We need a pilotless electric aeroplane for survey crews who work from farm tracks and forest clearings, so it has to take off and land vertically and fly on a wing in between. It carries our mapping camera (0.5 kg, 66 x 70 x 56 mm plus a lens 56 mm across and 42 mm long, hung by two M4 screws 40 mm apart) and up to 2 kg of extra sensors at the same spot. I'm aiming for 15 kg at take-off, a 24 m/s cruise and 90 minutes in the air. Our chargers are for 44.4 V lithium-ion packs. We'll build about 150 a year.

It rides in a van with other kit. Packed, no piece may exceed 1.4 x 1.2 x 0.5 m, and the crew rigs it with hand tools. They change the battery in the field with the aircraft standing on its own feet. Expect rain, frost, 4 g gusts, and landings at 1 m/s sink with some sideways drift, on flat ground. People will stand next to it, so there must be a way to keep every motor dead whatever the autopilot wants.

The maker is a short-run parts shop. They can't lay up carbon or glass laminate, and they can't mould a wall thinner than 1.2 mm, so plan around that.

## Design

**Hover and cruise ask for different things**

Hover wants large, slow rotors. Cruise wants a clean wing and one efficient propeller. Tilting rotors would serve both, but each needs a bearing and an actuator that must not jam in transition. A tail-sitter would stand a long wing on end in the wind. I choose four fixed lift rotors and a separate pusher, and accept about 1.9 kg of lift drives that do nothing in cruise.

I size the loads at 18.7 kg, because my mass estimate will not come down to 15. With the 2 kg aboard the centre of mass is at x = 65, so the front rotors carry (511 + 65)/1,022 = 56% of the weight, or 52 N each. A 610 mm disc then needs 52^1.5/√(2 x 1.225 x 0.292) = 440 W of induced power. A 450 mm disc would need 36% more. At an assumed 65% efficiency and 4,000 to 4,500 rpm, the torque is 1.4 to 1.6 N m. The motors are rated at 1.2 lasting and 2.4 peak, so hover has to be short.

The rotor axes are 511 mm ahead of and behind the middle. The discs therefore end 206 mm out, just clear of the wing at the booms, and their downwash misses it. The rear lift discs pass the pusher's disc by about 25 mm.

The pusher needs 18.7 x 9.81 x 24/10 = 440 W of thrust power at an assumed lift-to-drag ratio of 10, or 590 W at the shaft. Its motor lasts at 1.0 N m, which is 840 W at 8,000 rpm.

**A wing that comes apart**

The span is 3,000 mm and the area about 1.05 m², so cruise needs a lift coefficient of only 0.5. One piece would break the 1.4 m packing limit. I split the wing at y = 502, just outside the booms, so that no lift motor's wiring crosses the seam.

At 4 g each outer wing lifts about 197 N, centred 420 mm outboard of the seam: 83 N m. The joiner, a 25 x 21 carbon tube, sees 108 MPa. Further in, the 28 mm spar sleeve takes over. At the longerons, y = 90, the same lift makes 197 N x 0.83 m = 164 N m, and the sleeve sees 215 MPa. Beyond the joiner's outer end the 16 x 14 wing spar sees close to 300 MPa. The last two figures give the skins no share, though they are bonded on and will carry much of it.

A rear pin in a slotted sleeve sets incidence without fighting the joiner. A sprung hook holds the wing home, and a floating connector joins the servo leads as it slides on.

**Booms and tail that fold**

A tail on the body would foul the pusher, so it sits on the boom ends. An inverted V joins the two booms and needs only two control surfaces. It slides on over the last 80 mm of tube, and the printed sleeves have 0.4 mm of play. ASA shrinks about 0.1 mm over that bore in a 40 degree drop, so they still slide in frost.

Rigid booms would leave the centre section 1.73 m long even with the tail slid off. I put a hinge in each boom at x = -234, with its pin 29 mm below the axis and an M5 lock screw 29 mm above. At 6 g on landing, half the tail and one rear drive bend the joint by about 33 N m, which puts 33/0.058 = 570 N on the screw, or 40 MPa. Spring contacts part at the joint, so no wire flexes. The same screws hold the folded booms under the wing.

**Standing and landing**

The pusher's tips set the height. With the booms 265 mm up, the disc clears the ground by 38 mm. If only the two main struts close, the aircraft tips back and 5 mm remains, less the squash of the rubber feet. The pusher's controller therefore parks its blades level.

Rigid legs flexing 5 mm would stop a 1 m/s sink at an average of 10 g. I use three bought struts with 20 mm of stroke, 120 N of preload and 12 N/mm. Together they absorb 3 x 4.8 = 14.4 J. The landing brings 9.4 J of motion and 3.7 J of drop. That is enough in sum, but with the full payload 58% of the weight stands on the nose strut. Its share is 7.6 J against the 4.8 J of its spring, so its oil has to take the missing 2.8 J, or 140 N on average. The struts have adjustable oil damping, and the nose strut's is set to 240 N at 1 m/s. Over the stroke the speed averages about two thirds of that, so the oil takes 240 x 0.66 x 0.02 = 3.2 J. The main struts' springs suffice for their share, and their oil only has to stop the bounce.

**The nose: battery, camera and balance**

The centre of mass must stay ahead of the neutral point, estimated at x = 18, so the 3.7 kg battery fills the nose with the camera right behind it. That gives x = 40 with the camera and 65 with the extra sensors. The first is only 5% of chord ahead of an estimate, so the neutral point and the balance with the harness have to be worked out closely before release.

The battery is changed through the belly hatch. With the plug pulled and the thumb-screwed stop removed, it slides 54 mm aft, which brings its nose inside the hatch opening and its back within 3 mm of the camera. Then it drops out. A hand under its 3.7 kg would be caught against the ground, so the crew's kit needs a cam-buckle strap, 50 mm wide and 1.5 m long, which isn't in the model yet. It goes round the nose ahead of the stop before that comes out, is drawn aft with the battery to stay under its middle, lets it down through its buckle, and is pulled away before the battery leaves forward. The fresh battery comes in over the strap, which hauls it up and holds it until the stop is in.

**Control and power**

Each surface has a 1.2 N m servo. Its 20 mm arm pushes the rod with 60 N, and a lever of just over 30 mm turns that into at least 1.8 N m at the hinge in mid travel. Full dynamic pressure over a whole aileron would ask for 353 Pa x 0.038 m² x 0.033 m = 0.44 N m. The hinges are aramid tape under the upper skin, which closes the 1.5 mm gap between the skins from below.

All five motors at their limit draw 4 x 40 + 45 = 205 A, and the pack gives 240 A. Supply pairs run through holes in the ribs into the booms. The pusher's phase leads lie along the belly, away from the compass. A latching arming button under the nose gates all five throttle leads, independently of the autopilot. The button alone would make the motors live with a hand still under the nose, between discs 290 mm apart. The control receiver therefore holds the gate shut too, until a guarded switch on the transmitter opens it from a distance. A lost signal leaves the gate as it was, so it can't stop the motors in flight. For the same reason the crew must shut the gate with that switch after landing, before the transmitter is turned off or anyone comes near. If the signal is lost on the ground, the gate stays open, with button and plug between the discs. A shut-off that is reached from outside them has yet to be designed, and holds up release.

**What the shop can make**

Laminate is out, so the skins are pressed bakelite, 1.25 mm thick. That costs at least 1.05 x 2 x 1.25 x 1.4 = 3.7 kg for the wing and body, and it is one reason for the overweight. The trailing edges are 2 x 1.25 = 2.5 mm thick, as 2 mm would taper each skin to 1 mm there, under the shop's 1.2. At 150 sets a year, moulds for eighteen skins and hatches are reasonable. They ask for draft on the seam faces and radii in the hatch ledges.

Ribs, decks and bulkheads are laser-cut birch plywood, mostly 3 mm. Those of the centre section join by tabs and slots, so that they locate each other in the jig. Brackets with skin-shaped faces are printed in ASA. So is the floor frame: it bonds to the belly alone, which slopes about 15 degrees there, and a square plywood edge would meet it only on its heel. Couplings, motor mounts and latches are 6061 aluminium, milled, turned or laser-cut. Tubes, motors, propellers, controllers, servos and struts are bought.

Rain that enters the cooling grille falls into a drip tray with a drain tube. The front controller bowls and tail sleeves have 3 mm weep holes.

**Assembly and service**

The plywood frame is bonded in a jig and then between the centre skins, with its cables laid in. Booms, couplings and lift drives follow, then the tail, the equipment through the hatches, and the outer wings. Propellers go on last. The pusher comes off with its firewall after two radial screws.

**Check against the brief**

- Take-off mass, 15 kg: missed. I estimate 18.7 kg with everything aboard, before the harness, with which the loads must be redone.
- Vertical take-off and landing: the thrust suffices on paper, at up to 1.6 N m of the motors' 2.4 peak. That they bear three minutes of it isn't shown; their maker has to confirm it.
- Payload: met for the camera's fixing, two M4 screws 40 mm apart; not shown for its view past the nose leg (item 1 below); missed for the 2 kg of sensors. Lift and balance allow for both, at that higher mass, but only the camera has a mount. Without the camera the pitch margin falls to about 3% of chord, so it flies only with the camera or its weight aboard.
- Cruise, 24 m/s: the power suffices on paper; to be tested.
- Endurance, 90 minutes: missed. Of the pack's 888 Wh some 630 are left after three minutes of hover and a 15% reserve. At 710 W, which is the 590 W at the shaft with electrical losses and avionics, that is about 53 minutes.
- 44.4 V: met.
- Packed size: met. The folded centre section is about 1.19 x 1.06 x 0.40 m with blades parked along the booms, and each outer wing is 1.25 m long with its joiner. Folded, it stands on its legs only with the tail slid off.
- Rigging by hand tools: met. Hex keys fit the lock and tail screws, and the wings latch by hand.
- Battery change on its feet: met on flat, bare ground once the crew's kit has its strap, missed on grass. The battery is 98 mm high and leaves forward under the nose with about 7 mm to spare.
- 4 g gusts: not shown. The tubes see up to about 300 MPa, and a strength above that has to be specified to their supplier; the bonded structure is to be tested.
- Landing at 1 m/s with drift: to be tested. The nose strut's spring alone can't take its share at full load and relies on the oil's setting, and the printed leg seats take the drift in bending, which has to be worked out first.
- Rain and frost: drained and given play; to be tested. The motors are open to the air.
- Motors kept dead: met by unplugging the battery, which isolates everything. The gate on the carrier board, with its button and its radio switch, is to be tested, and still lacks the shut-off for a lost signal.
- Shop limits: met. There is no laminate to lay up, and the skins are 1.25 mm thick as far as the trailing edge.

**To be done next**

None of this is in the model that follows. All six items hold up its release.

1. Lengthen the legs until the battery clears grass, and recheck their seats. The nose leg's foot stands 30 degrees off the lens's axis, and 60 mm more would bring it to 20, where a wide lens sees it. The camera's angle of view, which the buyer has to give, decides how long that leg may be or where it must go.
2. Ask the buyer whether 18.7 kg and 53 minutes will do. Ninety need (710 x 1.5 - 630)/0.85 = 510 Wh more, or 2.1 kg of cells in the sensors' place.
3. Design a mount for the 2 kg of sensors. Their sizes and fixings, which the buyer has to give, and the room beside the camera have to be settled first.
4. Design a shut-off that is reached from outside the discs, such as a stop button at each wing tip, in series with the arming button.
5. Add the battery's strap to the crew's kit.
6. Work out the neutral point and the leg seats' bending, and redo the loads and the balance with the harness.

design.py (build123d, millimetres) builds the pieces and their assembly, and ends with product, the parts list, where each made piece names the folder of its shop programs. Its other words: bodies: what moves as one, the first standing still; joins: how the copies of a body hold; joints: a tree, each at 0 in the pose drawn; stops: copies that meet at the end of a range; loops: pins that close a linkage; springs: their two ends; cables: drawn only; order: each copy with the way it comes from, and how far; show: about six seconds of the product at work; yearly: how many are made in a year; spec: the ratings, loads, sizes and flows of such a product; drives: what moves each axis; tools: tool points with their payload; balances: it walks, flies, swims or balances. Part 1 of 4:

FILE: design.py
"""Lift-plus-cruise VTOL drone: blended wing, two booms, four lift rotors, one pusher, flat-topped inverted V tail.

x runs to the nose, y to the left wing tip, z up. The airframe is drawn from the booms' axis, handed pieces for the left side.
"""

import math
from bisect import bisect
from functools import cache

from build123d import *


# ---- Main axes
HALF_SPAN, SEAM_Y = 1500, 502
BOOM_Y, BOOM_Z, BOOM_D = 450, 265, 30
BOOM_BORE, REAR_BORE = 27, 28
ROTOR_X, ROTOR_D = 511, 610
PUSHER_Z, PUSHER_D = -36, 381  # its disc clears the ground by 38, and still clears it with any of the struts closed

# ---- Skins. A row: y; leading edge x, z; trailing edge x, z; height over and depth under the chord at STATIONS
STATIONS = (0.15, 0.45, 0.8)
WING_ROWS = [
    (0, 612, -98, -306, -36, 69, 94, 66, 74, 116, 89),
    (32, 594, -100, -301, -35, 72, 95, 64, 70, 114, 87),
    (62, 549, -93, -271, -28, 68, 89, 55, 67, 112, 82),
    (86, 487, -80, -250, -24, 63, 81, 45, 68, 103, 68),
    (106, 420, -65, -234, -23, 60, 73, 36, 62, 77, 47),
    (126, 353, -46, -219, -24, 55, 64, 30, 44, 44, 27),
    (152, 285, -25, -201, -25, 47, 52, 25, 33, 26, 15),
    (190, 237, -10, -184, -25, 39, 43, 23, 26, 18, 9),
    (250, 214, -6, -176, -24, 36, 41, 22, 22, 17, 7),
    (350, 207, -5, -178, -21, 34, 41, 22, 19, 17, 6),
    (502, 194, -2, -182, -15, 32, 42, 22, 18, 16, 5),
    (700, 166, 0, -193, -9, 27, 36, 17, 14, 12, 3),
    (900, 133, 6, -198, 3, 23, 30, 14, 11, 8, 2),
    (1100, 88, 15, -202, 15, 19, 24, 12, 8, 6, 2),
    (1280, 23, 26, -206, 26, 15, 19, 10, 6, 4, 2),
    (1390, -42, 34, -211, 33, 11, 14, 7, 5, 4, 2),
    (1450, -106, 37, -218, 37, 7, 9, 5, 4, 3, 2),
    (1482, -178, 48, -239, 48, 4, 5, 3, 3, 3, 2),
    (HALF_SPAN, -233, 64, -258, 64, 2, 2, 1, 2, 2, 1),
]
TAIL_TOP_Y, TAIL_TOP_Z, TAIL_FOOT_Y = 126, 261, 430
TAIL_BLEND = 10  # the top runs round into each slope over so much to either side of their corner
TAIL_BEND = [TAIL_TOP_Y + TAIL_BLEND * k / 2 for k in range(-2, 3)]
TAIL_SLOPE = math.atan2(TAIL_TOP_Z, BOOM_Y - TAIL_TOP_Y)
TAIL_ROWS = [
    (TAIL_TOP_Y, -874, TAIL_TOP_Z, -1044, TAIL_TOP_Z, 7, 8, 4, 7, 8, 4),
    (BOOM_Y, -839, 0, -1091, 0, 16, 18, 8, 16, 18, 8),
]
SKIN, EDGE, LAND = 1.25, 2.5, 3.5  # wall, trailing edge of two walls, and the bonded seam at the leading edge
SKIN_DRAFT, BOND = 0.06, 0.15  # slope of a seam's inner face; glue line of filled epoxy
NACELLE_R, NACELLE_FADE, NACELLE_END_X = 31, 14, -293
SOLID_TIP_Y = 1440

WING, TAIL = "wing", "tail"
UPPER, LOWER, LEFT, RIGHT = 1, -1, 1, -1
SEAM_GAP = 0.6

# ---- Hatches: x from, x to, half width, corner radius
TOP_HATCH, BELLY_HATCH = (-121, 166, 79, 14), (229, 480, 82, 30)
HATCH_WALL, LEDGE, LEDGE_RIM, LEDGE_DEPTH, GASKET, GASKET_FREE, HATCH_GAP = 2, 10, 5, 4.4, 1, 1.5, 0.5
LEDGE_FILLET, GASKET_WIDTH = 0.7, 8  # the radius in a ledge's corners is over half the skin's wall
HATCH_SCREW_Y = 42
HATCH_NUT, BATTERY_NUT, STOW_NUT = (3, 13, 5, LEDGE_DEPTH - HATCH_WALL), (5, 18, 8, 5), (5, 18, 8, 7)  # anchor nuts: thread, flange, collar, its length
VENT = (-272, -226, 20, 10)  # under the tail cone, for cooling air and the pusher's leads
GRILLE_X, GRILLE_WIDTH, GRILLE_TOP, GRILLE_RAIL, LOUVRES, LOUVRE_PITCH, LOUVRE = 40, 60, 36.2, 32.2, 6, 14.5, 7
GRILLE_LENGTH = (LOUVRES - 1) * LOUVRE_PITCH + LOUVRE
GRILLE_FRAME, GRILLE_RIM = (GRILLE_LENGTH + 15, GRILLE_WIDTH), 6
DRIP_SIZE, DRIP_Z, DRIP_RIM, DRIP_WALL = (98, 68), 21, 3.6, 1.2
DRAIN_AT, DRAIN_D, DRAIN_ENDS, SPOUT_D, SPOUT, WEEP_X = (24, 22), 10, (-175, 14), 6, 14, 180
WEEP_D, BOWL_WEEP_X, SLEEVE_WEEP_X = 3, 24, -935  # rain leaves the controller bowls and the tail sleeves
PUCK_X, PUCK_D, PUCK_Z, PUCK_HEIGHT, PUCK_FOOT_D = -205, 86, 20, 17, 52
ANTENNA_X, ANTENNA_D, ANTENNA_HEIGHT = 462, 6, 24
PITOT_D, PITOT_FROM, PITOT_TO = 7, 556, 657

# ---- Frame inside the centre section
PLY, THIN_PLY, THICK_PLY, SLOT, TAB, NOSE_FORMER = 3, 2, 6, 3.15, 24, (8, 48)
LONGERON_Y, DECK_Z, TRAY_Z, TONGUE = 90, -50.5, -39, 64
REAR_BULKHEAD_X, FLOOR_FRAME_X, MAIN_BULKHEAD_X, FRONT_BULKHEAD_X, NOSE_FORMER_X = -140, -62, 190, 435, 570
BULKHEAD_TABS = {REAR_BULKHEAD_X: (-28,), FLOOR_FRAME_X: (-82,), MAIN_BULKHEAD_X: (-15, -105), FRONT_BULKHEAD_X: (-78,)}
DECK_TABS, TRAY_TABS = (-105, 45, 160), (225, 310, 392)
ROOT_RIB_Y, BOOM_RIB_Y = 260, 420
SPAR_X, SPAR_Z, SPAR_D, JOINER_D, JOINER_BORE, JOINER_IN = 45, 6, 28, 25, 21, 250
PIN_X, PIN_Z, PIN_D, PIN_IN, PIN_SLEEVE_D, PIN_FLOAT, PIN_FLANGE = -98, -4, 12, 28, 16, 1.4, (32, 18, 6)
CONNECTOR_X, CONNECTOR_Z, CONNECTOR_D, CONNECTOR_LENGTH, CONNECTOR_FLAT = 5, -6, 14, 14, 6
FRONT_CABLE_X, REAR_CABLE_X, CABLE_Z, CABLE_HOLE_D, SLEEVE_HOLE_X = 83, 7, -2, 18, -965  # the holes pass an XT60 plug
LONGERON_HOLES = {FRONT_CABLE_X: (84, -10, 26), REAR_CABLE_X: (6, -12, 28)}
SOCKET_D, FRONT_SOCKET, REAR_SOCKET, FRONT_BOOM_X, STUB_X = 34, (63, 203), (-180, 27), 98, -25
SOCKET_FRAME_X, SOCKET_FRAME = (66, 144, 24, -50), (THICK_PLY, THICK_PLY, THICK_PLY, 4.76)  # the last, where the wing is thin, is aluminium
CROSS_PIN_D, CROSS_PIN_IN = 4, 5
CROSS_PIN_X = (FRONT_BOOM_X + CROSS_PIN_IN, STUB_X - CROSS_PIN_IN)
PLATE = 3.04  # aluminium sheet
FIREWALL, FIREWALL_SPIGOT, FIREWALL_SPIGOT_D, FIREWALL_BORE, LINER = 3, 12, 38, 22, (15, 54)
FIREWALL_SCREW_IN, FIREWALL_SCREW_SEAT = 7.5, 26

# ---- Undercarriage: three sprung legs; it stands with the battery out or one wing off too
NOSE_LEG, MAIN_LEG, PAD_D, PAD_HEIGHT = (206, 0), (-130, 385), 20, 10
LEG_D, LEG_BORE, LEG_TOP, LEG_BOSS_D, LEG_BOSS_Z, LEG_RIB_X, LEG_RIB_TAB, KEEL_X = 18, 16, -9, 28, -42, -87, (-8, 12), 140
MAIN_BOSS_D = 34  # takes a main leg's bending across the printed layers
STROKE, PLUNGER_D, PLUNGER_FOOT, PISTON_D, PISTON, STRUT_GUIDE, STRUT_SHOULDER, STRUT_SPIGOT = 20, 10, 3, 12, 5, 35, 73, 36

# ---- Outer wing and control surfaces
WING_RIB_Y = (SEAM_Y + SEAM_GAP + PLY / 2, 606, 702, 940, 1120, 1308)
WING_SPAR_X, WING_SPAR_Z, WING_SPAR_D = -30, (3, 24.5), 16
TAIL_SPAR_X, TAIL_RIB_Y, TENON, TENON_END, TENON_CHEEK = -902, (40, 112), 16, 18, 2.5
HINGES = {WING: ((-108, 710), (-162, 1300), 885), TAIL: ((-987, 173), (-1022, 417), 357)}  # x, y of both ends; y of the horn
THROW = {WING: 20, TAIL: 25}
HINGE_GAP = {UPPER: (0.75, -0.75), LOWER: (6, -4.5)}  # where the fixed and the moving skin end, ahead of the hinge
END_GAP, TAPE, TAPE_SPAN, FIXED_WEB, MOVING_WEB = 2, 0.3, (9, -6), 11, -7.5
HORN_BACK, HORN_D, HORN_LENGTH, HORN_FLATS, HORN_PIVOT, HORN_WASHER_D = 14, 8, 34, 4, 30, 13
SERVO_AHEAD, ROD_LENGTH = {WING: 52, TAIL: 78}, {WING: 40, TAIL: 65}
SERVO_ARM, SERVO_THICK, SERVO_SPAN, SERVO_ENDS = 20, 10, (-22.5, 7.5), (-39.5, -4)
BAY_X, BAY_Y, BAY_FLANGE, BAY_PROUD, BAY_HEIGHT, COVER = (-29, 17), (-42.5, 9), 4, 1.2, 11.7, 1.5
BAY_SCREWS = [(x, y) for x in (-26, 14) for y in (-38, 5.5)]
BALL_D, BALL_WIDTH, LINK_LENGTH = 5.5, 5, 20
TAIL_SLEEVE_X, TAIL_END_X, TAIL_ENGAGED, TAIL_SCREW_X, SLEEVE_WALL, SPIGOT, SPIGOT_TOP = -832, -1112, 80, -905, 1.4, 15, 40
SLEEVE_TAPER = [(-960, 17), (-1020, 14.5), (-1070, 9.5), (TAIL_END_X, 2.5)]
SLEEVE_PLAY = 0.4  # the printed bore slides on the boom by hand, in frost too

# ---- Wing latch, from its middle on the seam
LATCH_X, LATCH_WIDTH, LATCH_IN, LATCH_OUT, LATCH_DEPTH, LATCH_STEP = -3, 40, 44, 34, 11.5, 6
LEVER_WIDTH, LEVER_THICK, LEVER_ENDS, LEVER_PIVOT, HOOK, HOOK_DEPTH = 32, 2.5, (-40, 30), (-14, -5), (22, 28), 6.5
THUMB_PAD = (13, -36, -8, 0.4)  # half width, from, to, depth
LATCH_SPRING_Y, LATCH_SPRING_D, LATCH_SPRING_FREE, LATCH_FLOOR, LATCH_THROW = -25, 6, 12, 10, 16.5

# ---- Booms, couplings and motor mounts
FIT, M3_CLEAR, M4_CLEAR, M5_CLEAR = 0.1, 3.4, 4.5, 5.5
COLLAR_D, COLLAR_LENGTH, COLLAR_SEAT, COLLAR_WAY, SPINE, SPINE_FLAT, CORNER, SPINE_BLEND = 36, 52, 6, 23, 14, 19.5, 4.2, 7.5
COUPLING_X, KNUCKLE_Z, KNUCKLE_D, LOCK_Z, LUG_LENGTH, LUG_TOPS = -234, -29, 14, 29, 13, (42, 51)
FOLD, LOCK_PITCH, LOCK_OUT, BUFFER_D, BUFFER = 180.6, 0.8, 80, 10, 3  # the tail folds forward under the wing, onto two buffers
STOW_EAR = (-37, 36)  # from a rear motor's axis: where the lock screw holds the folded boom to the wing
CONTACT_FLANGE, CONTACT_LENGTH, CONTACT_RECESS, CONTACT_KEY_D, CONTACT_KEY_Z = 1.5, 18, 0.5, 4.8, 10.6
KEY_D, COLLAR_KEY_X, MOUNT_KEY_X, DOWEL_D, DOWEL, LEAD_IN = 4, 26, -56, 3, 16, 0.5  # what clocks the fittings on their tubes
PINCH_LENGTH, PINCH_Z, PINCH_BOTTOM, SLIT, SAW_D, SAW_Z, SLIT_FROM = 11, -24, -28.5, 1, 50, -36, 10
MOUNT_D, MOUNT_WALL, MOUNT_TOP, MOUNT_DECK, MOUNT_RIM, NECK, NECK_SEAT, NECK_BLOCK, NECK_WAY = 72, 3, 12, 4, -4, -82, -42, (-46, -36.5), 14
BOWL_DEPTH, BOWL_FLOOR_D, BOWL_WALL, BOWL_SLOTS, BOWL_SCREW_SEAT, BOWL_SCREWS = 19, 52, 1.8, 7, 10, ((20, 20), (-20, -20))
CLAMP_X, CLAMP_THICK, CLAMP_HALF, CLAMP_TOP, CLAMP_UNDER, CLAMP_GAP, CLAMP_SCREW_Y = 39, 8, 22, 28, 20, 1, 18.6
ESC_Y, ESC_SIZE, ESC_SCREW_X = -36, (83, 22, 42), 35
ROUND_ESC_D, ROUND_ESC_HEIGHT = 44, 13
BOOM_HOLE_X, BOOM_HOLE_D = -432, 12

# ---- Drives. A motor: diameter, height, bolt circle
LIFT_MOTOR, PUSHER_MOTOR = (66, 40, 32), (56, 50, 30)
SHAFT_D, BEARING_D, BEARING_WIDTH, TOWER_D, SLOTS, MAGNETS = 8, 16, 5, 22, 24, 28
HUB_LENGTH, HUB_D, HUB_HEIGHT, HUB_CIRCLE, PILOT_D, ROTOR_PLATE_D, ROTOR_PLATE = 62, 40, 10, 20, 6, 38, 2.5
ROTOR_PITCH, PUSHER_PITCH = 183, 254
ROTOR_BLADE = [(5, 12, 24, 6), (45, 13, 26, 6), (75, 16, 48, 4.5), (105, 16, 45, 4), (150, 15, 39, 3.2), (200, 13, 32, 2.6), (250, 11, 25, 2), (290, 7, 18, 1.6), (ROTOR_D / 2, 0, 7, 1.2)]  # radius, leading edge, chord, thickness
PUSHER_BLADE = [(7, 8, 16, 7), (30, 7, 15, 7), (60, 9, 21, 5), (95, 11, 26, 4), (130, 11, 25, 3), (165, 8, 19, 2), (PUSHER_D / 2, 3, 7, 1.2)]
PUSHER_HUB_D, PUSHER_HUB = 26, 12
DRIVE_PIN_D, DRIVE_PIN, DRIVE_CIRCLE = 3, 6, 18
ROTORS = {"front left": (1, LEFT, -1, 1), "front right": (1, RIGHT, 1, -6), "rear left": (-1, LEFT, 1, -5), "rear right": (-1, RIGHT, -1, -2)}  # end, side, turning sense, parked angle

# ---- Equipment
BOARD, BOARD_CORNER, BOARD_HOLE = 1.6, 3, {3: 3.2, 2.5: 2.7}
POWER_X, POWER_SIZE, CARRIER_X, CARRIER_SIZE, BOARD_INSET = 106, (84, 120), -62, (88, 76), 5
POWER_SOCKETS = {"battery plus": (29, 0), "battery minus": (29, -26), "front outlet": (20, 44), "rear outlet": (-10, 46), "pusher outlet": (-17, 0), "5 V outlet": (-36, -24), "7.4 V outlet": (-36, 0), "12 V outlet": (-36, 24), "sense outlet": (-16, -28)}
CARRIER_SOCKETS = {
    **{name: (x, 32) for name, x in (("front throttle", 27), ("rear throttle", 17), ("aileron", 5), ("ruddervator", -8), ("radio", -25))},  # these on both sides
    **{"5 V inlet": (38, -20), "7.4 V inlet": (38, -2), "sense inlet": (38, 20), "satellite": (-39, 4), "pusher throttle": (-39, -14)},
    **{"airspeed": (27, -17), "rangefinder": (27, -6), "arming": (27, 5), "trigger": (27, 16)},
}
TERMINAL_PITCH, TERMINAL_HOLE = 2.54, 1.5  # the battery's two press-fit terminals, of 5 x 5 pins
STANDOFF, DAMPER_D, DAMPER = 10, 10, 12
CUBE, CUBE_HEIGHT, CUBE_LIFT, CUBE_HEADER, CUBE_SCREWS = 38, 22, 6, 2, 30  # a Hirose DF17 header of 2 on a socket of 4
REGULATOR_X, REGULATOR_Y, REGULATOR = 6, (-44, 0, 44), (24, 38, 11)
RADIO_Y, RECEIVER, RADIO = 56, (46, 24, 12), (54, 26, 13)
PUSHER_ESC_X, PUSHER_ESC, PHASE_Y = 169, (70, 36, 15), 56  # across the deck, in the cooling air and far from the compass
# The battery fills the nose and the camera follows it: the centre of mass lies at x = 40, or 65 with the full payload,
# which is 5% to 11% of the mean chord ahead of the neutral point, x = 18.
BATTERY_X, BATTERY, BATTERY_FLAT, BATTERY_CORNER, BATTERY_SLIDE = 442, (150, 132, 98), 64, 12, 54
CRADLE_X, CRADLE_WIDTH, CRADLE_POST, CUSHION, CUSHION_GAP = 488, 72, (12, 24), (10, 30, 5), 4
STOP_SIZE, STOP_TOE, STOP_SCREW = (18, 30), (14, 8), 120
MAIN_PLUG_AT, MAIN_PLUG, MAIN_PLUG_NOSE, MAIN_POLES = (332, -36), (16, 34, 26), 10, 17
BATTERY_LEAD_Y, BATTERY_LEAD_Z = {"battery plus": -41, "battery minus": -50}, -108  # they pass beside the camera as the battery slides aft
CAMERA_X, CAMERA, LENS_D, LENS, CAMERA_DAMPERS, CAMERA_SCREW = 277, (66, 70, 56), 56, 42, (22, 44), 20
RANGEFINDER, AIRSPEED, AIRSPEED_AT, SWITCH_AT, SWITCH_D = (30, 42, 20), (22, 26, 10), (100, -74), (546, 16), 8


# ---- The skins' surfaces


def halve(holds, low, high):
    """Where, between low and high, a condition stops holding."""
    for _ in range(26):
        middle = (low + high) / 2
        low, high = (middle, high) if holds(middle) else (low, middle)
    return middle


def steered(u):
    """The wing's section at row number u: the rows steer it as the points of a B-spline do, which keeps the skin fair."""
    rows = [(-WING_ROWS[1][0], *WING_ROWS[1][1:]), *WING_ROWS, [2 * a - b for a, b in zip(WING_ROWS[-1], WING_ROWS[-2])]]
    k = min(max(int(u), 0), len(rows) - 4)
    t = u - k
    weights = ((1 - t) ** 3, 3 * t**3 - 6 * t * t + 4, 3 * t * (1 + t - t * t) + 1, t**3)
    return [sum(w * v for w, v in zip(weights, column)) / 6 for column in zip(*rows[k : k + 4])]


@cache
def row_at(kind, y):
    if kind == WING:
        return steered(halve(lambda u: steered(u)[0] < abs(y), -0.5, len(WING_ROWS) - 0.5))[1:]
    (top, foot), out = TAIL_ROWS, abs(y) - TAIL_TOP_Y
    out = (out + TAIL_BLEND) ** 2 / (4 * TAIL_BLEND) if abs(out) < TAIL_BLEND else max(out, 0)
    return [p + (q - p) * out / (foot[0] - top[0]) for p, q in zip(top[1:], foot[1:])]


def skin_point(kind, y, t):
    """The outside at y: t runs from -1, the trailing edge below, over 0, the leading edge, to 1 above."""
    x0, z0, x1, z1, *heights = row_at(kind, y)
    s, form = 1 - math.cos(t * math.pi / 2), lambda s: math.sqrt(s) * (1 - s)
    full = sum(h / form(a) * math.prod((s - b) / (a - b) for b in STATIONS if b != a) for a, h in zip(STATIONS, heights[:3] if t > 0 else heights[3:]))
    nacelle = (kind == WING) * NACELLE_R * math.exp(-abs(y / (NACELLE_R + 3)) ** 2.6) * s**NACELLE_FADE
    edge = EDGE / 2 / (math.cos(TAIL_SLOPE) if kind == TAIL else 1)
    return x0 + (x1 - x0) * s, z0 + (z1 - z0) * s + math.copysign(full * form(s) + edge * s + nacelle, t)


def under_skin(kind, y, t, depth):
    """The point of the section at y that lies so deep under the outside."""
    x, z = skin_point(kind, y, t)
    (xa, za), (xb, zb) = skin_point(kind, y, t - 0.002), skin_point(kind, y, t + 0.002)
    run = math.hypot(xb - xa, zb - za)
    nx, nz = (za - zb) / run, (xb - xa) / run
    (xa, za), (xb, zb) = skin_point(kind, abs(y), t), skin_point(kind, abs(y) + 0.1, t)
    depth *= math.hypot(1, ((xb - xa) * nx + (zb - za) * nz) / 0.1)
    return x + nx * depth, z + nz * depth


def skin_z(kind, x, y, side, depth=0):
    """Height at x, y of the upper or lower skin, at that depth under its outside."""
    return under_skin(kind, y, side * halve(lambda t: under_skin(kind, y, side * t, depth)[0] > x, 0.01, 0.999), depth)[1]


@cache
def seam_line(kind, y):
    """Where the upper skin meets the lower one: level behind the leading edge, midway between them before the trailing edge."""
    x0, z0, x1, z1, *_ = row_at(kind, y)
    (x, high), (_, low) = skin_point(kind, y, 0.9), skin_point(kind, y, -0.9)
    return [(x0, z0), (x0 + 0.2 * (x1 - x0), z0), (x, (high + low) / 2), (x1 - SKIN_DRAFT * (skin_point(kind, y, 1)[1] - z1), z1)]


def seam_z(kind, x, y):
    line = seam_line(kind, y)
    k = min(max(bisect([-p[0] for p in line], -x), 1), 3)
    (xa, za), (xb, zb) = line[k - 1 : k + 1]
    return za + (zb - za) * (x - xa) / (xb - xa)


@cache
def room_ends(kind, y, side):
    """The values of t between which the skin is one wall thick; outside them lie its two seams."""
    x0, _, x1, *_ = row_at(kind, y)
    land = LAND * math.hypot(1, (row_at(kind, abs(y) + 0.1)[0] - x0) / 0.1)
    start = halve(lambda t: under_skin(kind, y, side * t, SKIN)[0] > x0 - land, 0.01, 0.5)
    return start, math.acos(min(2 * LAND / (x0 - x1), 0.2)) * 2 / math.pi


def spline(y, points):
    return Edge.make_spline([(x, y, z) for x, z in points], parameters=list(range(len(points))))


def section(y, curve, corners):
    """A curve at y, closed by straight lines over the corners."""
    ends = [(x, y, z) for x, z in (curve[-1], *corners, curve[0])]
    return Wire([spline(y, curve), *(Edge.make_line(a, b) for a, b in zip(ends, ends[1:]))])


def half_section(kind, y, side):
    return section(y, [skin_point(kind, y, side * k / 18) for k in range(19)], seam_line(kind, y)[:0:-1])


def room_section(kind, y, side, depth):
    start, end = room_ends(kind, y, side)
    curve = [under_skin(kind, y, side * (start + (end - start) * k / 18), depth) for k in range(19)]
    return section(y, curve, [(x + way * SKIN_DRAFT * 50, z - side * 50) for way, (x, z) in ((-1, curve[-1]), (1, curve[0]))])


def stations(kind, y0, y1):
    if kind == TAIL:
        return [y0, *sorted(hand * y for hand in (LEFT, RIGHT) for y in TAIL_BEND if y0 < hand * y < y1), y1]
    u0, u1 = (math.copysign(halve(lambda u: steered(u)[0] < abs(y), 0, len(WING_ROWS)), y) for y in (y0, y1))
    steps = max(round((u1 - u0) * 3), 4)
    return [y0, *(round(math.copysign(steered(abs(u))[0], u), 3) for u in (u0 + (u1 - u0) * k / steps for k in range(1, steps))), y1]


def lofted(kind, sections):
    """The solid through the sections at a skin's stations. The tail is straight but for its two bends."""
    if kind == WING or len(sections) == 2:
        return Solid.make_loft(sections, ruled=kind == TAIL)
    ends = sorted({0, len(sections) - 1, *(k for k, wire in enumerate(sections) if round(abs(wire.vertices()[0].Y), 3) in (TAIL_BEND[0], TAIL_BEND[-1]))})
    faces = [face for a, b in zip(ends, ends[1:]) for face in Shell.make_loft(sections[a : b + 1], ruled=b == a + 1).faces()]
    return Solid(Shell([Face(sections[0]), *faces, Face(sections[-1])]))


@cache
def half_solid(kind, y0, y1, side):
    return lofted(kind, [half_section(kind, y, side) for y in stations(kind, y0, y1)])


@cache
def room_solid(kind, y0, y1, side, depth=SKIN):
    """All that lies deeper than depth under the upper or lower skin."""
    return lofted(kind, [room_section(kind, y, side, depth) for y in stations(kind, y0, y1)])


def normal_at(kind, x, y, side):
    """The outward normal of a skin."""
    z = lambda x, y: skin_z(kind, x, y, side)
    return (Vector(z(x - 1, y) - z(x + 1, y), z(x, y - 1) - z(x, y + 1), 2) * side).normalized()


def on_skin(kind, x, y, side, depth=0):
    """A place on a skin, or so deep under it, with z pointing out."""
    out = normal_at(kind, x, y, side)
    return Plane(Vector(x, y, skin_z(kind, x, y, side)) - out * depth, x_dir=Vector(0, 1, 0).cross(out), z_dir=out).location


def spot(place, x=0, y=0, z=0):
    return (place * Pos(x, y, z)).position


def reach(kind, place, x, y, side, depth):
    """How far along a place's z axis, from its point x, y, a skin lies."""
    rise, z = Plane(place).z_dir.Z, 0
    for _ in range(1 if rise > 0.9999 else 4):
        point = spot(place, x, y, z)
        z += (skin_z(kind, point.X, point.Y, side, depth) - point.Z) * rise
    return z


@cache
def hinge(kind, y=None):
    """A control surface's hinge at y, or its inner end: y runs outward along it, x forward, z out of the upper skin."""
    *ends, horn_y = HINGES[kind]
    inner, outer = (Vector(x, y, skin_z(kind, x, y, UPPER, SKIN + TAPE / 2)) for x, y in ends)
    at = lambda y: inner + (outer - inner) * ((y - inner.Y) / (outer.Y - inner.Y))
    along = (outer - inner).normalized()
    forward = along.cross(normal_at(kind, at(horn_y).X - HORN_BACK, horn_y, UPPER)).normalized()
    return Plane(at(y or inner.Y), x_dir=forward, z_dir=forward.cross(along)).location


def hinge_length(kind):
    return (hinge(kind, HINGES[kind][1][1]).position - hinge(kind).position).length


@cache
def horn_place(kind):
    """The horn's top, under the upper skin."""
    place = hinge(kind, HINGES[kind][2])
    return place * Pos(-HORN_BACK, 0, reach(kind, place, -HORN_BACK, 0, UPPER, SKIN + 0.03))


@cache
def bay_place(kind):
    """The servo cover's seat, under the servo's output: z points into the wing."""
    place = hinge(kind, HINGES[kind][2])
    point, along = spot(place, SERVO_AHEAD[kind], 0, reach(kind, place, SERVO_AHEAD[kind], 0, LOWER, 0)), Plane(place).y_dir
    forward = normal_at(kind, point.X, point.Y, LOWER).cross(along).normalized()
    return Plane(point, x_dir=forward, z_dir=forward.cross(along)).location * Pos(0, 0, -BAY_PROUD)


def surface_plan(kind, side, ahead, inset):
    """A control surface's outline on one skin, seen from above: from so far ahead of the hinge to beyond the trailing edge."""
    corners = []
    for y in (inset, hinge_length(kind) - inset):
        front, back = (spot(hinge(kind), x, y, reach(kind, hinge(kind), x, y, side, SKIN / 2)) for x in (ahead, -38))
        corners.append([(p.X, p.Y) for p in (front, front + (back - front) * 3.5)])
    return corners[0] + corners[1][::-1]


def socket_notch(side, start, stop):
    """Where a boom socket breaks through a skin, seen from above: start lies in the open, stop under the skin."""
    radius, points = SOCKET_D / 2 + (0.25 if side == UPPER else 0.8), []
    for k in range(-8, 9):
        y, high = BOOM_Y + radius * math.sin(k * math.pi / 16), radius * math.cos(k * math.pi / 16)
        x0, _, x1, *_ = row_at(WING, y)
        edge = x0 - LAND - 1 if start > 0 else x1 + 2 * LAND + 1
        touches = lambda x: side * skin_z(WING, x, y, side, SKIN) < high
        if touches(edge) or side * seam_z(WING, edge, y) < high:
            points.append((halve(touches, edge, stop), y))
    return points


def between_skins(kind, place, us, thick, gap=BOND):
    """The upper and the lower edge of a plate that stands on a place's x-z plane between two skins."""
    edge = lambda u, side: side * min(side * reach(kind, place, u, y, side, SKIN + gap) for y in (-thick / 2, thick / 2))
    return [[(u, edge(u, side)) for u in us] for side in (UPPER, LOWER)]


def spread(start, stop, count=18):
    """Steps from start to stop, closer at both ends."""
    return [start + (stop - start) * (0.3 * k / count + 0.35 * (1 - math.cos(math.pi * k / count))) for k in range(count + 1)]


# ---- Plain shapes and places

ON_PLATE = Plane.XZ  # every flat piece lies on it, with half its thickness to each side
ACROSS = Rot(0, 0, 90)  # stands a flat piece across the aircraft
LEVEL = Rot(-90, 0, 0)  # lays a flat piece level, its z along y
AIRFRAME = Pos(0, 0, BOOM_Z)


def block(x0, x1, y0, y1, z0, z1):
    return Solid.make_box(x1 - x0, y1 - y0, z1 - z0, Plane((x0, y0, z0)))


def rod(d, start, end):
    run = Vector(end) - Vector(start)
    return Solid.make_cylinder(d / 2, run.length, Plane(start, z_dir=run))


def lead_in(d, mouth, into):
    """The chamfer at a bore's mouth."""
    return Solid.make_cone(d / 2 + LEAD_IN, d / 2, LEAD_IN, Plane(mouth, z_dir=into))


def corners_of(x, size, inset=BOARD_INSET):
    return [(x + i * (size[0] / 2 - inset), j * (size[1] / 2 - inset)) for i in (1, -1) for j in (1, -1)]


def tower(wire):
    """An outline seen from above, through the whole aircraft."""
    return Solid.extrude(Face(wire).moved(Pos(0, 0, -400)), (0, 0, 800))


def polygon_tower(points):
    return tower(Wire.make_polygon([(x, y, 0) for x, y in points]))


def hatch_tower(hatch, grow):
    x0, x1, half, radius = hatch
    outline = Face.make_rect(x1 - x0 + 2 * grow, 2 * (half + grow), Plane(((x0 + x1) / 2, 0, 0)))
    return tower(outline.fillet_2d(radius + grow, outline.vertices()).outer_wire())


def round_tower(x, y, d):
    return rod(d, (x, y, -400), (x, y, 400))


def bore_at(place, d, depth=6):
    return rod(d, spot(place, z=2), spot(place, z=-depth))


def plate_face(top, bottom):
    ends = [Edge.make_line(top[k], bottom[k]) for k in (0, -1)]
    return Face(Wire([Edge.make_spline([Vector(p) for p in edge]) for edge in (top, bottom)] + ends))


def other_side(place):
    """The place on the right for a piece that is symmetric about its own x-z plane."""
    plane, flip = Plane(place), lambda v: Vector(v.X, -v.Y, v.Z)
    return Plane(flip(plane.origin), x_dir=flip(plane.x_dir), z_dir=flip(plane.z_dir)).location


def both(*places):
    """On the left, then on the right."""
    return [AIRFRAME * p for p in (*places, *map(other_side, places))]


def booms(*places):
    """The same way round on the left boom, then on the right one."""
    return [AIRFRAME * Pos(0, side * BOOM_Y, 0) * p for side in (LEFT, RIGHT) for p in places]


def handed(part, hand):
    """A left-hand piece as it is, or its mirror image."""
    if hand == LEFT:
        return part
    with BuildPart() as right:
        add(part)
        mirror(about=Plane.XZ, mode=Mode.REPLACE)
    return right.part


# ---- Skins

HATCH_OF = {UPPER: TOP_HATCH, LOWER: BELLY_HATCH}
PITOT_Z = row_at(WING, 0)[1]
RANGEFINDER_X = FLOOR_FRAME_X + (PLY + RANGEFINDER[0]) / 2
LATCH = Pos(LATCH_X, SEAM_Y, skin_z(WING, LATCH_X, SEAM_Y, UPPER) + 0.3) * Rot(0, math.degrees(math.asin(normal_at(WING, LATCH_X, SEAM_Y, UPPER).X)), 0)
ANTENNA = on_skin(WING, ANTENNA_X, 0, UPPER)
SWITCH = on_skin(WING, *SWITCH_AT, LOWER)  # under the nose, where a hand reaches it clear of the rotors
STOW = on_skin(WING, 2 * COUPLING_X + ROTOR_X - STOW_EAR[0], BOOM_Y + STOW_EAR[1], LOWER)
GRILLE_SCREWS = corners_of(GRILLE_X, GRILLE_FRAME, GRILLE_RIM / 2)
FIREWALL_SCREWS = [Pos(NACELLE_END_X + FIREWALL_SCREW_IN, 0, PUSHER_Z) * Rot(angle, 0, 0) for angle in (-135, 135)]  # from the pusher's axis, z pointing out


def key_hole(screw):
    """Where a firewall screw's axis leaves the lower skin."""
    under = lambda p: p.Z > skin_z(WING, p.X, p.Y, LOWER)
    point = spot(screw, z=halve(lambda r: under(spot(screw, z=r)), FIREWALL_SCREW_SEAT, FIREWALL_SCREW_SEAT + 14))
    return on_skin(WING, point.X, point.Y, LOWER)


def hatch_screws(side):
    """Two at each end; the flat top hatch has one more in the middle of each side."""
    x0, x1, half, _ = HATCH_OF[side]
    points = [(x0 + LEDGE / 2, HATCH_SCREW_Y), (x1 - LEDGE / 2, HATCH_SCREW_Y)] + [((x0 + x1) / 2, half - LEDGE / 2)] * (side == UPPER)
    return [on_skin(WING, x, hand * y, side) for x, y in points for hand in (LEFT, RIGHT)]


def hatch_room(side, depth):
    return room_solid(WING, -100, 100, side, depth)


def latch_window(side):
    x0, x1 = (spot(LATCH, x, 0, z).X for x, z in ((-LATCH_WIDTH / 2, 0), (LATCH_WIDTH / 2, -LATCH_STEP)))
    y0, y1 = sorted((side * (SEAM_Y - LATCH_IN - 0.15), side * (SEAM_Y + LATCH_OUT + 0.15)))
    return block(x0 - 0.1, x1 + 0.1, y0, y1, 0, 60)


def bay_window(kind):
    corners = [(BAY_X[i] + (i - 0.5) * 0.8, BAY_Y[j] + (j - 0.5) * (0.8 if kind == WING else 1.8)) for i, j in ((0, 0), (1, 0), (1, 1), (0, 1))]
    return [tuple(spot(bay_place(kind), x, y, reach(kind, bay_place(kind), x, y, LOWER, SKIN / 2)))[:2] for x, y in corners]


def skin_holes(name):
    """Holes that are drilled square to a cured skin: place, diameter, depth."""
    kind, side = name[0], name[1]
    if name[2] == "hatch":
        return [(p, M3_CLEAR, 6) for p in hatch_screws(side)] + [(Pos(x, y, skin_z(WING, x, y, UPPER)), 2.6, 4) for x, y in GRILLE_SCREWS if side == UPPER]
    if name[2] == "centre":
        belly = [(SWITCH, SWITCH_D + 0.2, 4), *((p, STOW_NUT[2] + 0.2, 4) for p in (STOW, other_side(STOW))), *((key_hole(p), 7, 4) for p in FIREWALL_SCREWS)]
        return [(p, HATCH_NUT[2] + FIT, 6) for p in hatch_screws(side)] + ([(ANTENNA, 4.1, 4)] if side == UPPER else belly)
    top = horn_place(kind)
    return [(top * Pos(0, 0, SKIN), M3_CLEAR, 4) if side == UPPER else (top * Pos(0, 0, reach(kind, top, 0, 0, LOWER, 0)) * Rot(180, 0, 0), HORN_D + 0.1, 5)]


def drilled(part, name):
    with BuildPart() as skin:
        add(part)
        add([bore_at(*hole) for hole in skin_holes(name)], mode=Mode.SUBTRACT)
    return skin.part


def ledge_rings(part, side, grow):
    """The two rings of edges that run so far outside a hatch's outline, the deeper one first."""
    x0, x1, half, _ = HATCH_OF[side]
    on_outline = lambda v: min(abs(abs(v.Y) - half - grow), abs(x0 - v.X - grow), abs(v.X - x1 - grow)) < 0.01
    rings = [wire for face in part.faces() for wire in face.wires() if len(wire.edges()) >= 8 and all(map(on_outline, wire.vertices()))]
    return [ring.edges() for ring in sorted(rings, key=lambda ring: max(side * v.Z for v in ring.vertices()))]


@cache
def cured_centre_skin(side):
    hatch = HATCH_OF[side]
    ledge = hatch_tower(hatch, LEDGE_RIM) - hatch_room(side, LEDGE_DEPTH)
    with BuildPart() as skin:
        add(half_solid(WING, -SEAM_Y, SEAM_Y, side))
        add(room_solid(WING, -SEAM_Y - 1, SEAM_Y + 1, side) - ledge, mode=Mode.SUBTRACT)
        add(hatch_tower(hatch, 0) - hatch_room(side, HATCH_WALL + GASKET), mode=Mode.SUBTRACT)
        (seat, _), (back, root) = (ledge_rings(skin.part, side, grow) for grow in (0, LEDGE_RIM))
        fillet(seat + back + root, LEDGE_FILLET)
        openings = [hatch_tower(hatch, -LEDGE), block(-400, NACELLE_END_X, -90, 90, -200, 200), rod(PITOT_D + FIT, (PITOT_FROM, 0, PITOT_Z), (PITOT_TO, 0, PITOT_Z))]
        for start, stop in ((FRONT_SOCKET[1] + 20, SPAR_X), (REAR_SOCKET[0] - 20, 0)):
            if len(points := socket_notch(side, start, stop)) > 2:
                edge = [Vector(p) for p in points]
                corners = [edge[-1], (start, points[-1][1]), (start, points[0][1]), edge[0]]
                notch = tower(Wire([Edge.make_spline(edge), *(Edge.make_line(a, b) for a, b in zip(corners, corners[1:]))]))
                openings += [notch, notch.mirror(Plane.XZ)]
        if side == UPPER:
            openings += [latch_window(LEFT), latch_window(RIGHT), round_tower(PUCK_X, 0, 9)]
        else:
            openings += [round_tower(RANGEFINDER_X, 0, 24), hatch_tower(VENT, 0), round_tower(*DRAIN_AT, DRAIN_D + 0.4), round_tower(WEEP_X, 6, 4)]
            openings += [round_tower(*NOSE_LEG, LEG_D + 0.6), *(round_tower(MAIN_LEG[0], hand * MAIN_LEG[1], MAIN_BOSS_D + 0.6) for hand in (LEFT, RIGHT))]
        add(openings, mode=Mode.SUBTRACT)
    return skin.part


def make_centre_upper_skin():
    return drilled(cured_centre_skin(UPPER), (WING, UPPER, "centre"))


def make_centre_lower_skin():
    return drilled(cured_centre_skin(LOWER), (WING, LOWER, "centre"))


@cache
def cured_hatch(side):
    with BuildPart() as hatch:
        add(half_solid(WING, -99, 99, side))
        add(hatch_tower(HATCH_OF[side], -HATCH_GAP), mode=Mode.INTERSECT)
        add(hatch_room(side, HATCH_WALL), mode=Mode.SUBTRACT)
        if side == UPPER:
            add(hatch_tower((GRILLE_X - GRILLE_LENGTH / 2, GRILLE_X + GRILLE_LENGTH / 2, GRILLE_WIDTH / 2, 7), -4), mode=Mode.SUBTRACT)
        else:
            add(round_tower(CAMERA_X, 0, LENS_D + 6), mode=Mode.SUBTRACT)  # the camera's port lets the cooling air in
    return hatch.part


def make_top_hatch():
    return drilled(cured_hatch(UPPER), (WING, UPPER, "hatch"))


def make_belly_hatch():
    return drilled(cured_hatch(LOWER), (WING, LOWER, "hatch"))


def make_gasket(side):
    """Foam tape on a hatch's ledge, at its free thickness: the hatch squeezes it by a third, down to the nuts' collars."""
    with BuildPart() as gasket:
        add(hatch_tower(HATCH_OF[side], -2 * LEDGE_FILLET) - hatch_tower(HATCH_OF[side], -2 * LEDGE_FILLET - GASKET_WIDTH))
        add(hatch_room(side, HATCH_WALL + GASKET - GASKET_FREE), mode=Mode.INTERSECT)
        add(hatch_room(side, HATCH_WALL + GASKET), mode=Mode.SUBTRACT)
        add([bore_at(p, HATCH_NUT[2] + FIT) for p in hatch_screws(side)], mode=Mode.SUBTRACT)
    return gasket.part


@cache
def whole_skin(kind, side):
    """An outer wing's or the tail's skin, before its control surfaces are parted from it."""
    y0, y1, room_end = (SEAM_Y + SEAM_GAP, HALF_SPAN, SOLID_TIP_Y) if kind == WING else (-TAIL_FOOT_Y, TAIL_FOOT_Y, TAIL_FOOT_Y + 1)
    return half_solid(kind, y0, y1, side) - room_solid(kind, y0 - 1, room_end, side)


@cache
def fixed_skin(kind, side):
    openings = [polygon_tower(surface_plan(kind, side, HINGE_GAP[side][0], -END_GAP / 2))]
    if side == LOWER:
        openings.append(polygon_tower(bay_window(kind)))
    if kind == TAIL:
        openings += [opening.mirror(Plane.XZ) for opening in openings]
    elif side == UPPER:
        openings.append(latch_window(LEFT))
    with BuildPart() as skin:
        add(whole_skin(kind, side))
        add(openings, mode=Mode.SUBTRACT)
    return skin.part


@cache
def cured_surface_skin(kind, side):
    with BuildPart() as skin:
        add(whole_skin(kind, side))
        add(polygon_tower(surface_plan(kind, side, HINGE_GAP[side][1], END_GAP / 2)), mode=Mode.INTERSECT)
    return skin.part


def make_wing_skin(side, hand):
    return handed(fixed_skin(WING, side), hand)


def make_tail_skin(side):
    return fixed_skin(TAIL, side)


def make_surface_skin(kind, side, hand):
    """A skin of an aileron or a ruddervator."""
    return handed(drilled(cured_surface_skin(kind, side), (kind, side, "surface")), hand)


def make_hinge_tape(kind, hand):
    """Aramid tape, laid under the upper skin on both sides of the hinge gap."""
    place, sections = hinge(kind), []
    for y in (END_GAP + (hinge_length(kind) - 2 * END_GAP) * k / 6 for k in range(7)):
        face = lambda x, depth: spot(place, x, y, reach(kind, place, x, y, UPPER, depth))
        front, back = TAPE_SPAN
        sections.append(Wire.make_polygon([face(front, SKIN + 0.04), face(back, SKIN + 0.04), face(back, SKIN + TAPE), face(front, SKIN + TAPE)]))
    with BuildPart() as tape:
        add(Solid.make_loft(sections))
    return handed(tape.part, hand)


# ---- Ribs, webs and frames: flat plywood


def flat(sketch, thick):
    with BuildPart() as plate:
        extrude(ON_PLATE * sketch, thick / 2, both=True)
    return plate.part


def rib_face(kind, y, front=None, back=None, thick=PLY):
    faces = [row_at(kind, y + d) for d in (-thick / 2, thick / 2)]
    front = front or min(row[0] for row in faces) - 2.5 * LAND
    back = back or max(row[2] for row in faces) + 6 * LAND
    return plate_face(*between_skins(kind, Pos(0, y, 0), spread(front, back), thick))


def lighten(kind, y, spans, web=7):
    """Round-ended windows between the x of each span, a web clear of both skins."""
    for x0, x1 in spans:
        levels = [[skin_z(kind, x, y, side, SKIN) for x in (x0 + 4, x1 - 4)] for side in (UPPER, LOWER)]
        top, bottom = min(levels[0]) - web, max(levels[1]) + web
        with Locations(((x0 + x1) / 2, (top + bottom) / 2)):
            RectangleRounded(x1 - x0, top - bottom, min(x1 - x0, top - bottom, 24) * 0.45, mode=Mode.SUBTRACT)


def holes(*spots):
    for x, z, d in spots:
        with Locations((x, z)):
            Circle(d / 2, mode=Mode.SUBTRACT)


def slots(*spots, mode=Mode.SUBTRACT):
    for x, z, length, height in spots:
        with Locations((x, z)):
            Rectangle(length, height, mode=mode)


def windows(*spots, radius=8):
    for x, z, length, height in spots:
        with Locations((x, z)):
            RectangleRounded(length, height, radius, mode=Mode.SUBTRACT)


def connector_hole():
    """Its flat clocks the connector."""
    with BuildSketch(mode=Mode.PRIVATE) as hole:
        Circle((CONNECTOR_D + FIT) / 2)
        slots((CONNECTOR_FLAT + FIT / 2 + CONNECTOR_D / 2, 0, CONNECTOR_D, CONNECTOR_D))
    return Pos(CONNECTOR_X, CONNECTOR_Z) * hole.sketch


def battery_section(grow=0):
    """Round 24 cells in rows of 4, 5, 6, 5 and 4; its top is at 0."""
    wide, high = BATTERY[1] / 2 - BATTERY_CORNER, BATTERY[2] / 2 - BATTERY_CORNER
    with BuildSketch(mode=Mode.PRIVATE) as cells:
        with Locations((0, -BATTERY[2] / 2)):
            Polygon(*((way * y, way * z) for way in (1, -1) for y, z in ((wide, 0), (BATTERY_FLAT / 2, high), (-BATTERY_FLAT / 2, high))), align=None)
        offset(amount=BATTERY_CORNER + grow)
    return cells.sketch


def latch_notch():
    corners = [spot(LATCH, x * (LATCH_WIDTH / 2 + FIT), 0, z) for x, z in ((-1, 5), (-1, -LATCH_STEP), (1, -LATCH_STEP), (1, 5))]
    Polygon(*((p.X, p.Z) for p in corners), align=None, mode=Mode.SUBTRACT)


SPAR_HOLE, JOINER_HOLE, PIN_HOLE = (SPAR_X, SPAR_Z, SPAR_D + FIT), (SPAR_X, SPAR_Z, JOINER_D + FIT), (PIN_X, PIN_Z, PIN_D + FIT)
CROSS_PIN_HOLES = [(x, 0, CROSS_PIN_D + FIT) for x in CROSS_PIN_X]
CABLE_HOLES = [(x, CABLE_Z, CABLE_HOLE_D) for x in (FRONT_CABLE_X, REAR_CABLE_X)]
SEAM_RIB_Y, FRAME_TAB = SEAM_Y - PLY / 2, 18
FRAME_SLOTS = [(x, 0, thick + SLOT - PLY, FRAME_TAB + 0.2) for x, thick in zip(SOCKET_FRAME_X, SOCKET_FRAME)]
LEG_RIB_SLOT = (LEG_RIB_X, LEG_RIB_TAB[0], SLOT, LEG_RIB_TAB[1] + 0.2)


@cache
def make_longeron():
    with BuildSketch() as outline:
        add(rib_face(WING, LONGERON_Y, 456, -205))
        holes(SPAR_HOLE, *LONGERON_HOLES.values())
        slots(*((x, z, SLOT, TAB + 0.2) for x, tabs in BULKHEAD_TABS.items() for z in tabs))
        slots(*((x, DECK_Z, TAB + 0.2, SLOT) for x in DECK_TABS), *((x, TRAY_Z, TAB + 0.2, THICK_PLY + SLOT - PLY) for x in TRAY_TABS))
        windows((-70, -18, 90, 34), (140, -14, 64, 48), (245, -10, 76, 32), (325, -17, 60, 20), (-5, -85, 84, 44), (108, -96, 120, 62), (255, -92, 100, 72), (365, -84, 96, 54))
    return flat(outline.sketch, PLY)


@cache
def make_root_rib():
    with BuildSketch() as outline:
        add(rib_face(WING, ROOT_RIB_Y))
        holes(SPAR_HOLE, *CABLE_HOLES)
        slots(LEG_RIB_SLOT)
        lighten(WING, ROOT_RIB_Y, ((100, 140), (148, 186), (-60, -12)))
    return flat(outline.sketch, PLY)


@cache
def make_boom_rib():
    with BuildSketch() as outline:
        add(rib_face(WING, BOOM_RIB_Y))
        holes(SPAR_HOLE, *CABLE_HOLES, *CROSS_PIN_HOLES)
        slots(*FRAME_SLOTS, LEG_RIB_SLOT)
        lighten(WING, BOOM_RIB_Y, ((112, 135),), 9)
    return flat(outline.sketch, PLY)


@cache
def make_seam_rib():
    with BuildSketch() as outline:
        add(rib_face(WING, SEAM_RIB_Y))
        holes(SPAR_HOLE, *CROSS_PIN_HOLES)
        add(connector_hole(), mode=Mode.SUBTRACT)
        with Locations((PIN_X, PIN_Z)):
            SlotCenterToCenter(PIN_FLOAT, PIN_SLEEVE_D + 2 * FIT, mode=Mode.SUBTRACT)
        slots(*FRAME_SLOTS)
        latch_notch()
    return flat(outline.sketch, PLY)


@cache
def make_socket_frame(index):
    """Holds a boom socket between the boom rib and the seam rib."""
    y0, y1 = BOOM_RIB_Y + PLY / 2, SEAM_RIB_Y - PLY / 2
    gap = BOND / 3 if index == 1 else BOND  # at the foremost the skins slope, and its square edges leave a wedge of glue
    with BuildSketch() as outline:
        add(plate_face(*between_skins(WING, Pos(SOCKET_FRAME_X[index], 0, 0) * ACROSS, spread(y0, y1, 4), SOCKET_FRAME[index], gap)))
        slots((BOOM_RIB_Y + 0.1, 0, PLY, FRAME_TAB), (SEAM_RIB_Y - 0.1, 0, PLY, FRAME_TAB), mode=Mode.ADD)
        holes((BOOM_Y, 0, SOCKET_D + FIT))
    return flat(outline.sketch, SOCKET_FRAME[index])

def bulkhead_face(x):
    half = LONGERON_Y - PLY / 2
    gap = BOND / 5 if x <= FLOOR_FRAME_X else BOND  # aft the skins slope: a square edge all but rests on its heel, over a wedge of glue
    top, bottom = between_skins(WING, Pos(x, 0, 0) * ACROSS, [half * k / 10 for k in range(-10, 11)], PLY, gap)
    with BuildSketch() as outline:
        add(plate_face(top, bottom))
        slots(*((side * (LONGERON_Y - 0.1), z, PLY, TAB) for z in BULKHEAD_TABS[x] for side in (LEFT, RIGHT)), mode=Mode.ADD)
    return outline.sketch


def make_rear_bulkhead():
    with BuildSketch() as outline:
        add(bulkhead_face(REAR_BULKHEAD_X))
        windows((0, -12, 70, 28), (60, -24, 30, 34), (-60, -24, 30, 34), (0, -82, 68, 42))
    return flat(outline.sketch, PLY)


def make_floor_frame():
    """Printed: its foot has the shape of the belly, which slopes here."""
    with BuildSketch() as outline:
        slots((0, DECK_UNDER - 60, 2 * LONGERON_Y - PLY, 120), *((side * (LONGERON_Y - 0.1), z, PLY, TAB) for z in BULKHEAD_TABS[FLOOR_FRAME_X] for side in (LEFT, RIGHT)), mode=Mode.ADD)
        windows((0, -84, 130, 40))
    with BuildPart() as frame:
        add(flat(outline.sketch, PLY))
        add(hatch_room(LOWER, SKIN + BOND).moved((Pos(FLOOR_FRAME_X, 0, 0) * ACROSS).inverse()), mode=Mode.INTERSECT)
    return frame.part


@cache
def make_leg_rib():
    """Takes a main leg's side load to the root rib and the boom rib."""
    with BuildSketch() as outline:
        add(plate_face(*between_skins(WING, Pos(LEG_RIB_X, 0, 0) * ACROSS, spread(ROOT_RIB_Y + PLY / 2, BOOM_RIB_Y - PLY / 2, 6), PLY)))
        slots(*((y, LEG_RIB_TAB[0], PLY, LEG_RIB_TAB[1]) for y in (ROOT_RIB_Y + 0.1, BOOM_RIB_Y - 0.1)), mode=Mode.ADD)
    return flat(outline.sketch, PLY)


def make_keel():
    """Braces the main bulkhead behind the nose leg, between the belly and the deck."""
    _, bottom = between_skins(WING, Pos(), spread(KEEL_X, MAIN_BULKHEAD_X - PLY / 2, 4), PLY)
    with BuildSketch() as outline:
        add(plate_face([(x, DECK_UNDER) for x, _ in bottom], bottom))
        slots((MAIN_BULKHEAD_X - 0.1, BULKHEAD_TABS[MAIN_BULKHEAD_X][1], PLY, TAB), mode=Mode.ADD)
    return flat(outline.sketch, PLY)


def make_main_bulkhead():
    with BuildSketch() as outline:
        add(bulkhead_face(MAIN_BULKHEAD_X))
        slots((0, BULKHEAD_TABS[MAIN_BULKHEAD_X][1], SLOT, TAB + 0.2))
        windows((0, -12, 144, 44), (41, -98, 48, 74), (-41, -98, 48, 74))
    return flat(outline.sketch, PLY)


TRAY_TOP, TRAY_UNDER = TRAY_Z + THICK_PLY / 2, TRAY_Z - THICK_PLY / 2
BATTERY_BACK, BATTERY_FRONT, BATTERY_UNDER = BATTERY_X - BATTERY[0] / 2, BATTERY_X + BATTERY[0] / 2, TRAY_UNDER - BATTERY[2]
STOP_X, STOP_UNDER = BATTERY_BACK - STOP_SIZE[0] / 2, BATTERY_UNDER - CUSHION_GAP - STOP_TOE[1]


def make_front_bulkhead():
    """An arch over the tray's tongue, which guides the battery by its flanks."""
    with BuildSketch() as outline:
        add(bulkhead_face(FRONT_BULKHEAD_X))
        add(Pos(0, TRAY_UNDER) * battery_section(0.5), mode=Mode.SUBTRACT)
        slots((0, TRAY_TOP - 10, TONGUE + 0.4, 20), (0, BATTERY_UNDER, BATTERY[1] + 1, BATTERY[2]), (0, BULKHEAD_TABS[FRONT_BULKHEAD_X][0] - TAB - 50, 200, 100))
        windows((0, TRAY_TOP, 48, 24), radius=6)
    return flat(outline.sketch, PLY)


POWER_POSTS, CARRIER_POSTS = corners_of(POWER_X, POWER_SIZE), corners_of(CARRIER_X, CARRIER_SIZE)
CAMERA_POSTS = corners_of(CAMERA_X, [2 * v for v in CAMERA_DAMPERS], 0)
DECK_TOP, DECK_UNDER = DECK_Z + PLY / 2, DECK_Z - PLY / 2


def deck_face(x0, x1, tabs):
    with BuildSketch() as outline:
        slots(((x0 + x1) / 2, 0, x1 - x0 - PLY, 2 * LONGERON_Y - PLY), *((x, 0, TAB, 2 * LONGERON_Y + PLY - 0.2) for x in tabs), mode=Mode.ADD)
    return outline.sketch


def make_avionics_deck():
    with BuildSketch() as outline:
        add(deck_face(REAR_BULKHEAD_X, MAIN_BULKHEAD_X, DECK_TABS))
        holes(*((x, y, M3_CLEAR) for x, y in POWER_POSTS + CARRIER_POSTS), (*DRAIN_AT, DRAIN_D + FIT))
        windows((CARRIER_X, 0, 60, 48), (POWER_X, 0, 56, 64), (PUSHER_ESC_X, PHASE_Y, 26, 30), (44, 0, 18, 130))
    return flat(outline.sketch, PLY)


def make_battery_tray():
    """The camera hangs under it; the battery's stop screws up to it, and the main socket lies flush in it."""
    end = FRONT_BULKHEAD_X + PLY / 2
    with BuildSketch() as outline:
        add(deck_face(MAIN_BULKHEAD_X, TRAY_TABS[-1] + TAB, TRAY_TABS))
        slots(((TRAY_TABS[-1] + end) / 2, 0, end - TRAY_TABS[-1], TONGUE), mode=Mode.ADD)
        holes(*((x, y, M3_CLEAR) for x, y in CAMERA_POSTS), (STOP_X, 0, BATTERY_NUT[2] + FIT))
        windows((210, 0, 22, 90), (CAMERA_X, 0, 50, 56))
        windows((*MAIN_PLUG_AT, MAIN_PLUG[0] + FIT, MAIN_PLUG[1] + FIT), radius=4)
    return flat(outline.sketch, THICK_PLY)


def bolt_circle(d, count=4, start=45):
    return [(d / 2 * math.cos(a), d / 2 * math.sin(a)) for a in (math.radians(start + 360 * k / count) for k in range(count))]


def make_camera_plate():
    with BuildSketch() as outline:
        RectangleRounded(2 * CAMERA_DAMPERS[0] + 22, 2 * CAMERA_DAMPERS[1] + 16, 8)
        holes(*((x - CAMERA_X, y, M3_CLEAR) for x, y in CAMERA_POSTS), (0, CAMERA_SCREW, M4_CLEAR), (0, -CAMERA_SCREW, M4_CLEAR))
    return flat(outline.sketch, PLY)


def wing_spar_z(y):
    return WING_SPAR_Z[0] + (WING_SPAR_Z[1] - WING_SPAR_Z[0]) * (y - WING_RIB_Y[0]) / (WING_RIB_Y[4] - WING_RIB_Y[0])


def web_place(kind, ahead):
    """A web along the hinge, so far ahead of it: its x runs outward."""
    return hinge(kind) * Pos(ahead, 0, 0) * ACROSS


WING_RIB_WINDOWS = [(), ((70, 112), (120, 160), (-82, -48)), ((68, 102), (110, 140), (-92, -48)), ((18, 56), (64, 100), (-92, -48)), ((16, 52), (-104, -48)), ((-70, -30), (-120, -78))]


@cache
def make_wing_rib(index):
    """The ribs beside the aileron end at the hinge web."""
    y = WING_RIB_Y[index]
    web = Plane(web_place(WING, FIXED_WEB + THIN_PLY / 2 + 0.02))
    behind = lambda z: max(web.origin.X - ((y + d - web.origin.Y) * web.y_dir.Y + (z - web.origin.Z) * web.y_dir.Z) / web.y_dir.X for d in (-PLY / 2, PLY / 2))
    with BuildSketch() as outline:
        add(rib_face(WING, y))
        if index in (3, 4):
            Polygon((-300, -30), (behind(-30), -30), (behind(70), 70), (-300, 70), align=None, mode=Mode.SUBTRACT)
        if index < 5:
            holes((WING_SPAR_X, wing_spar_z(y), WING_SPAR_D + 0.16))
        if index < 3:
            holes(JOINER_HOLE)
        if index in (1, 2):
            holes((CONNECTOR_X, wing_spar_z(y), 16))
        if index < 2:
            holes(PIN_HOLE)
        if index == 0:
            add(connector_hole(), mode=Mode.SUBTRACT)
            latch_notch()
        lighten(WING, y, WING_RIB_WINDOWS[index], 7 if index < 5 else 4.5)
    return flat(outline.sketch, PLY)


@cache
def make_web(kind, ahead):
    """Closes the wing or tail ahead of the hinge, or the control surface behind it."""
    ends = spread(END_GAP + 1, hinge_length(kind) - END_GAP - 1 - (SPIGOT if kind == TAIL and ahead > 0 else 0), 8)
    with BuildSketch() as outline:
        add(plate_face(*between_skins(kind, web_place(kind, ahead), ends, THIN_PLY)))
    return flat(outline.sketch, THIN_PLY)


def tenon(grow=0):
    """The tail spar's left end, which runs down the slope into the sleeve, as far as the boom."""
    with BuildSketch(mode=Mode.PRIVATE) as end:
        with Locations(Pos(BOOM_Y, 0) * Rot(0, 0, -math.degrees(TAIL_SLOPE)) * Pos(grow - TENON_END, 0)):
            Rectangle(3 * SPIGOT, TENON + 2 * grow, align=(Align.MAX, Align.CENTER))
    return end.sketch


def make_tail_spar():
    foot = TAIL_FOOT_Y - SPIGOT - 1
    slope = [TAIL_BEND[-1] + (foot - TAIL_BEND[-1]) * k / 4 for k in range(1, 5)]
    top, bottom = between_skins(TAIL, Pos(TAIL_SPAR_X, 0, 0) * ACROSS, [0, *TAIL_BEND, *slope], PLY)
    with BuildSketch() as outline:
        with BuildLine():
            for edge in (top, bottom):
                Line(*edge[:2])
                Spline(*edge[1 : -len(slope)])
                Polyline(*edge[len(TAIL_BEND) :])
            Line(top[0], bottom[0])
            Line(top[-1], bottom[-1])
        make_face()
        add(tenon())
        mirror(about=Plane.YZ)
    return flat(outline.sketch, PLY)
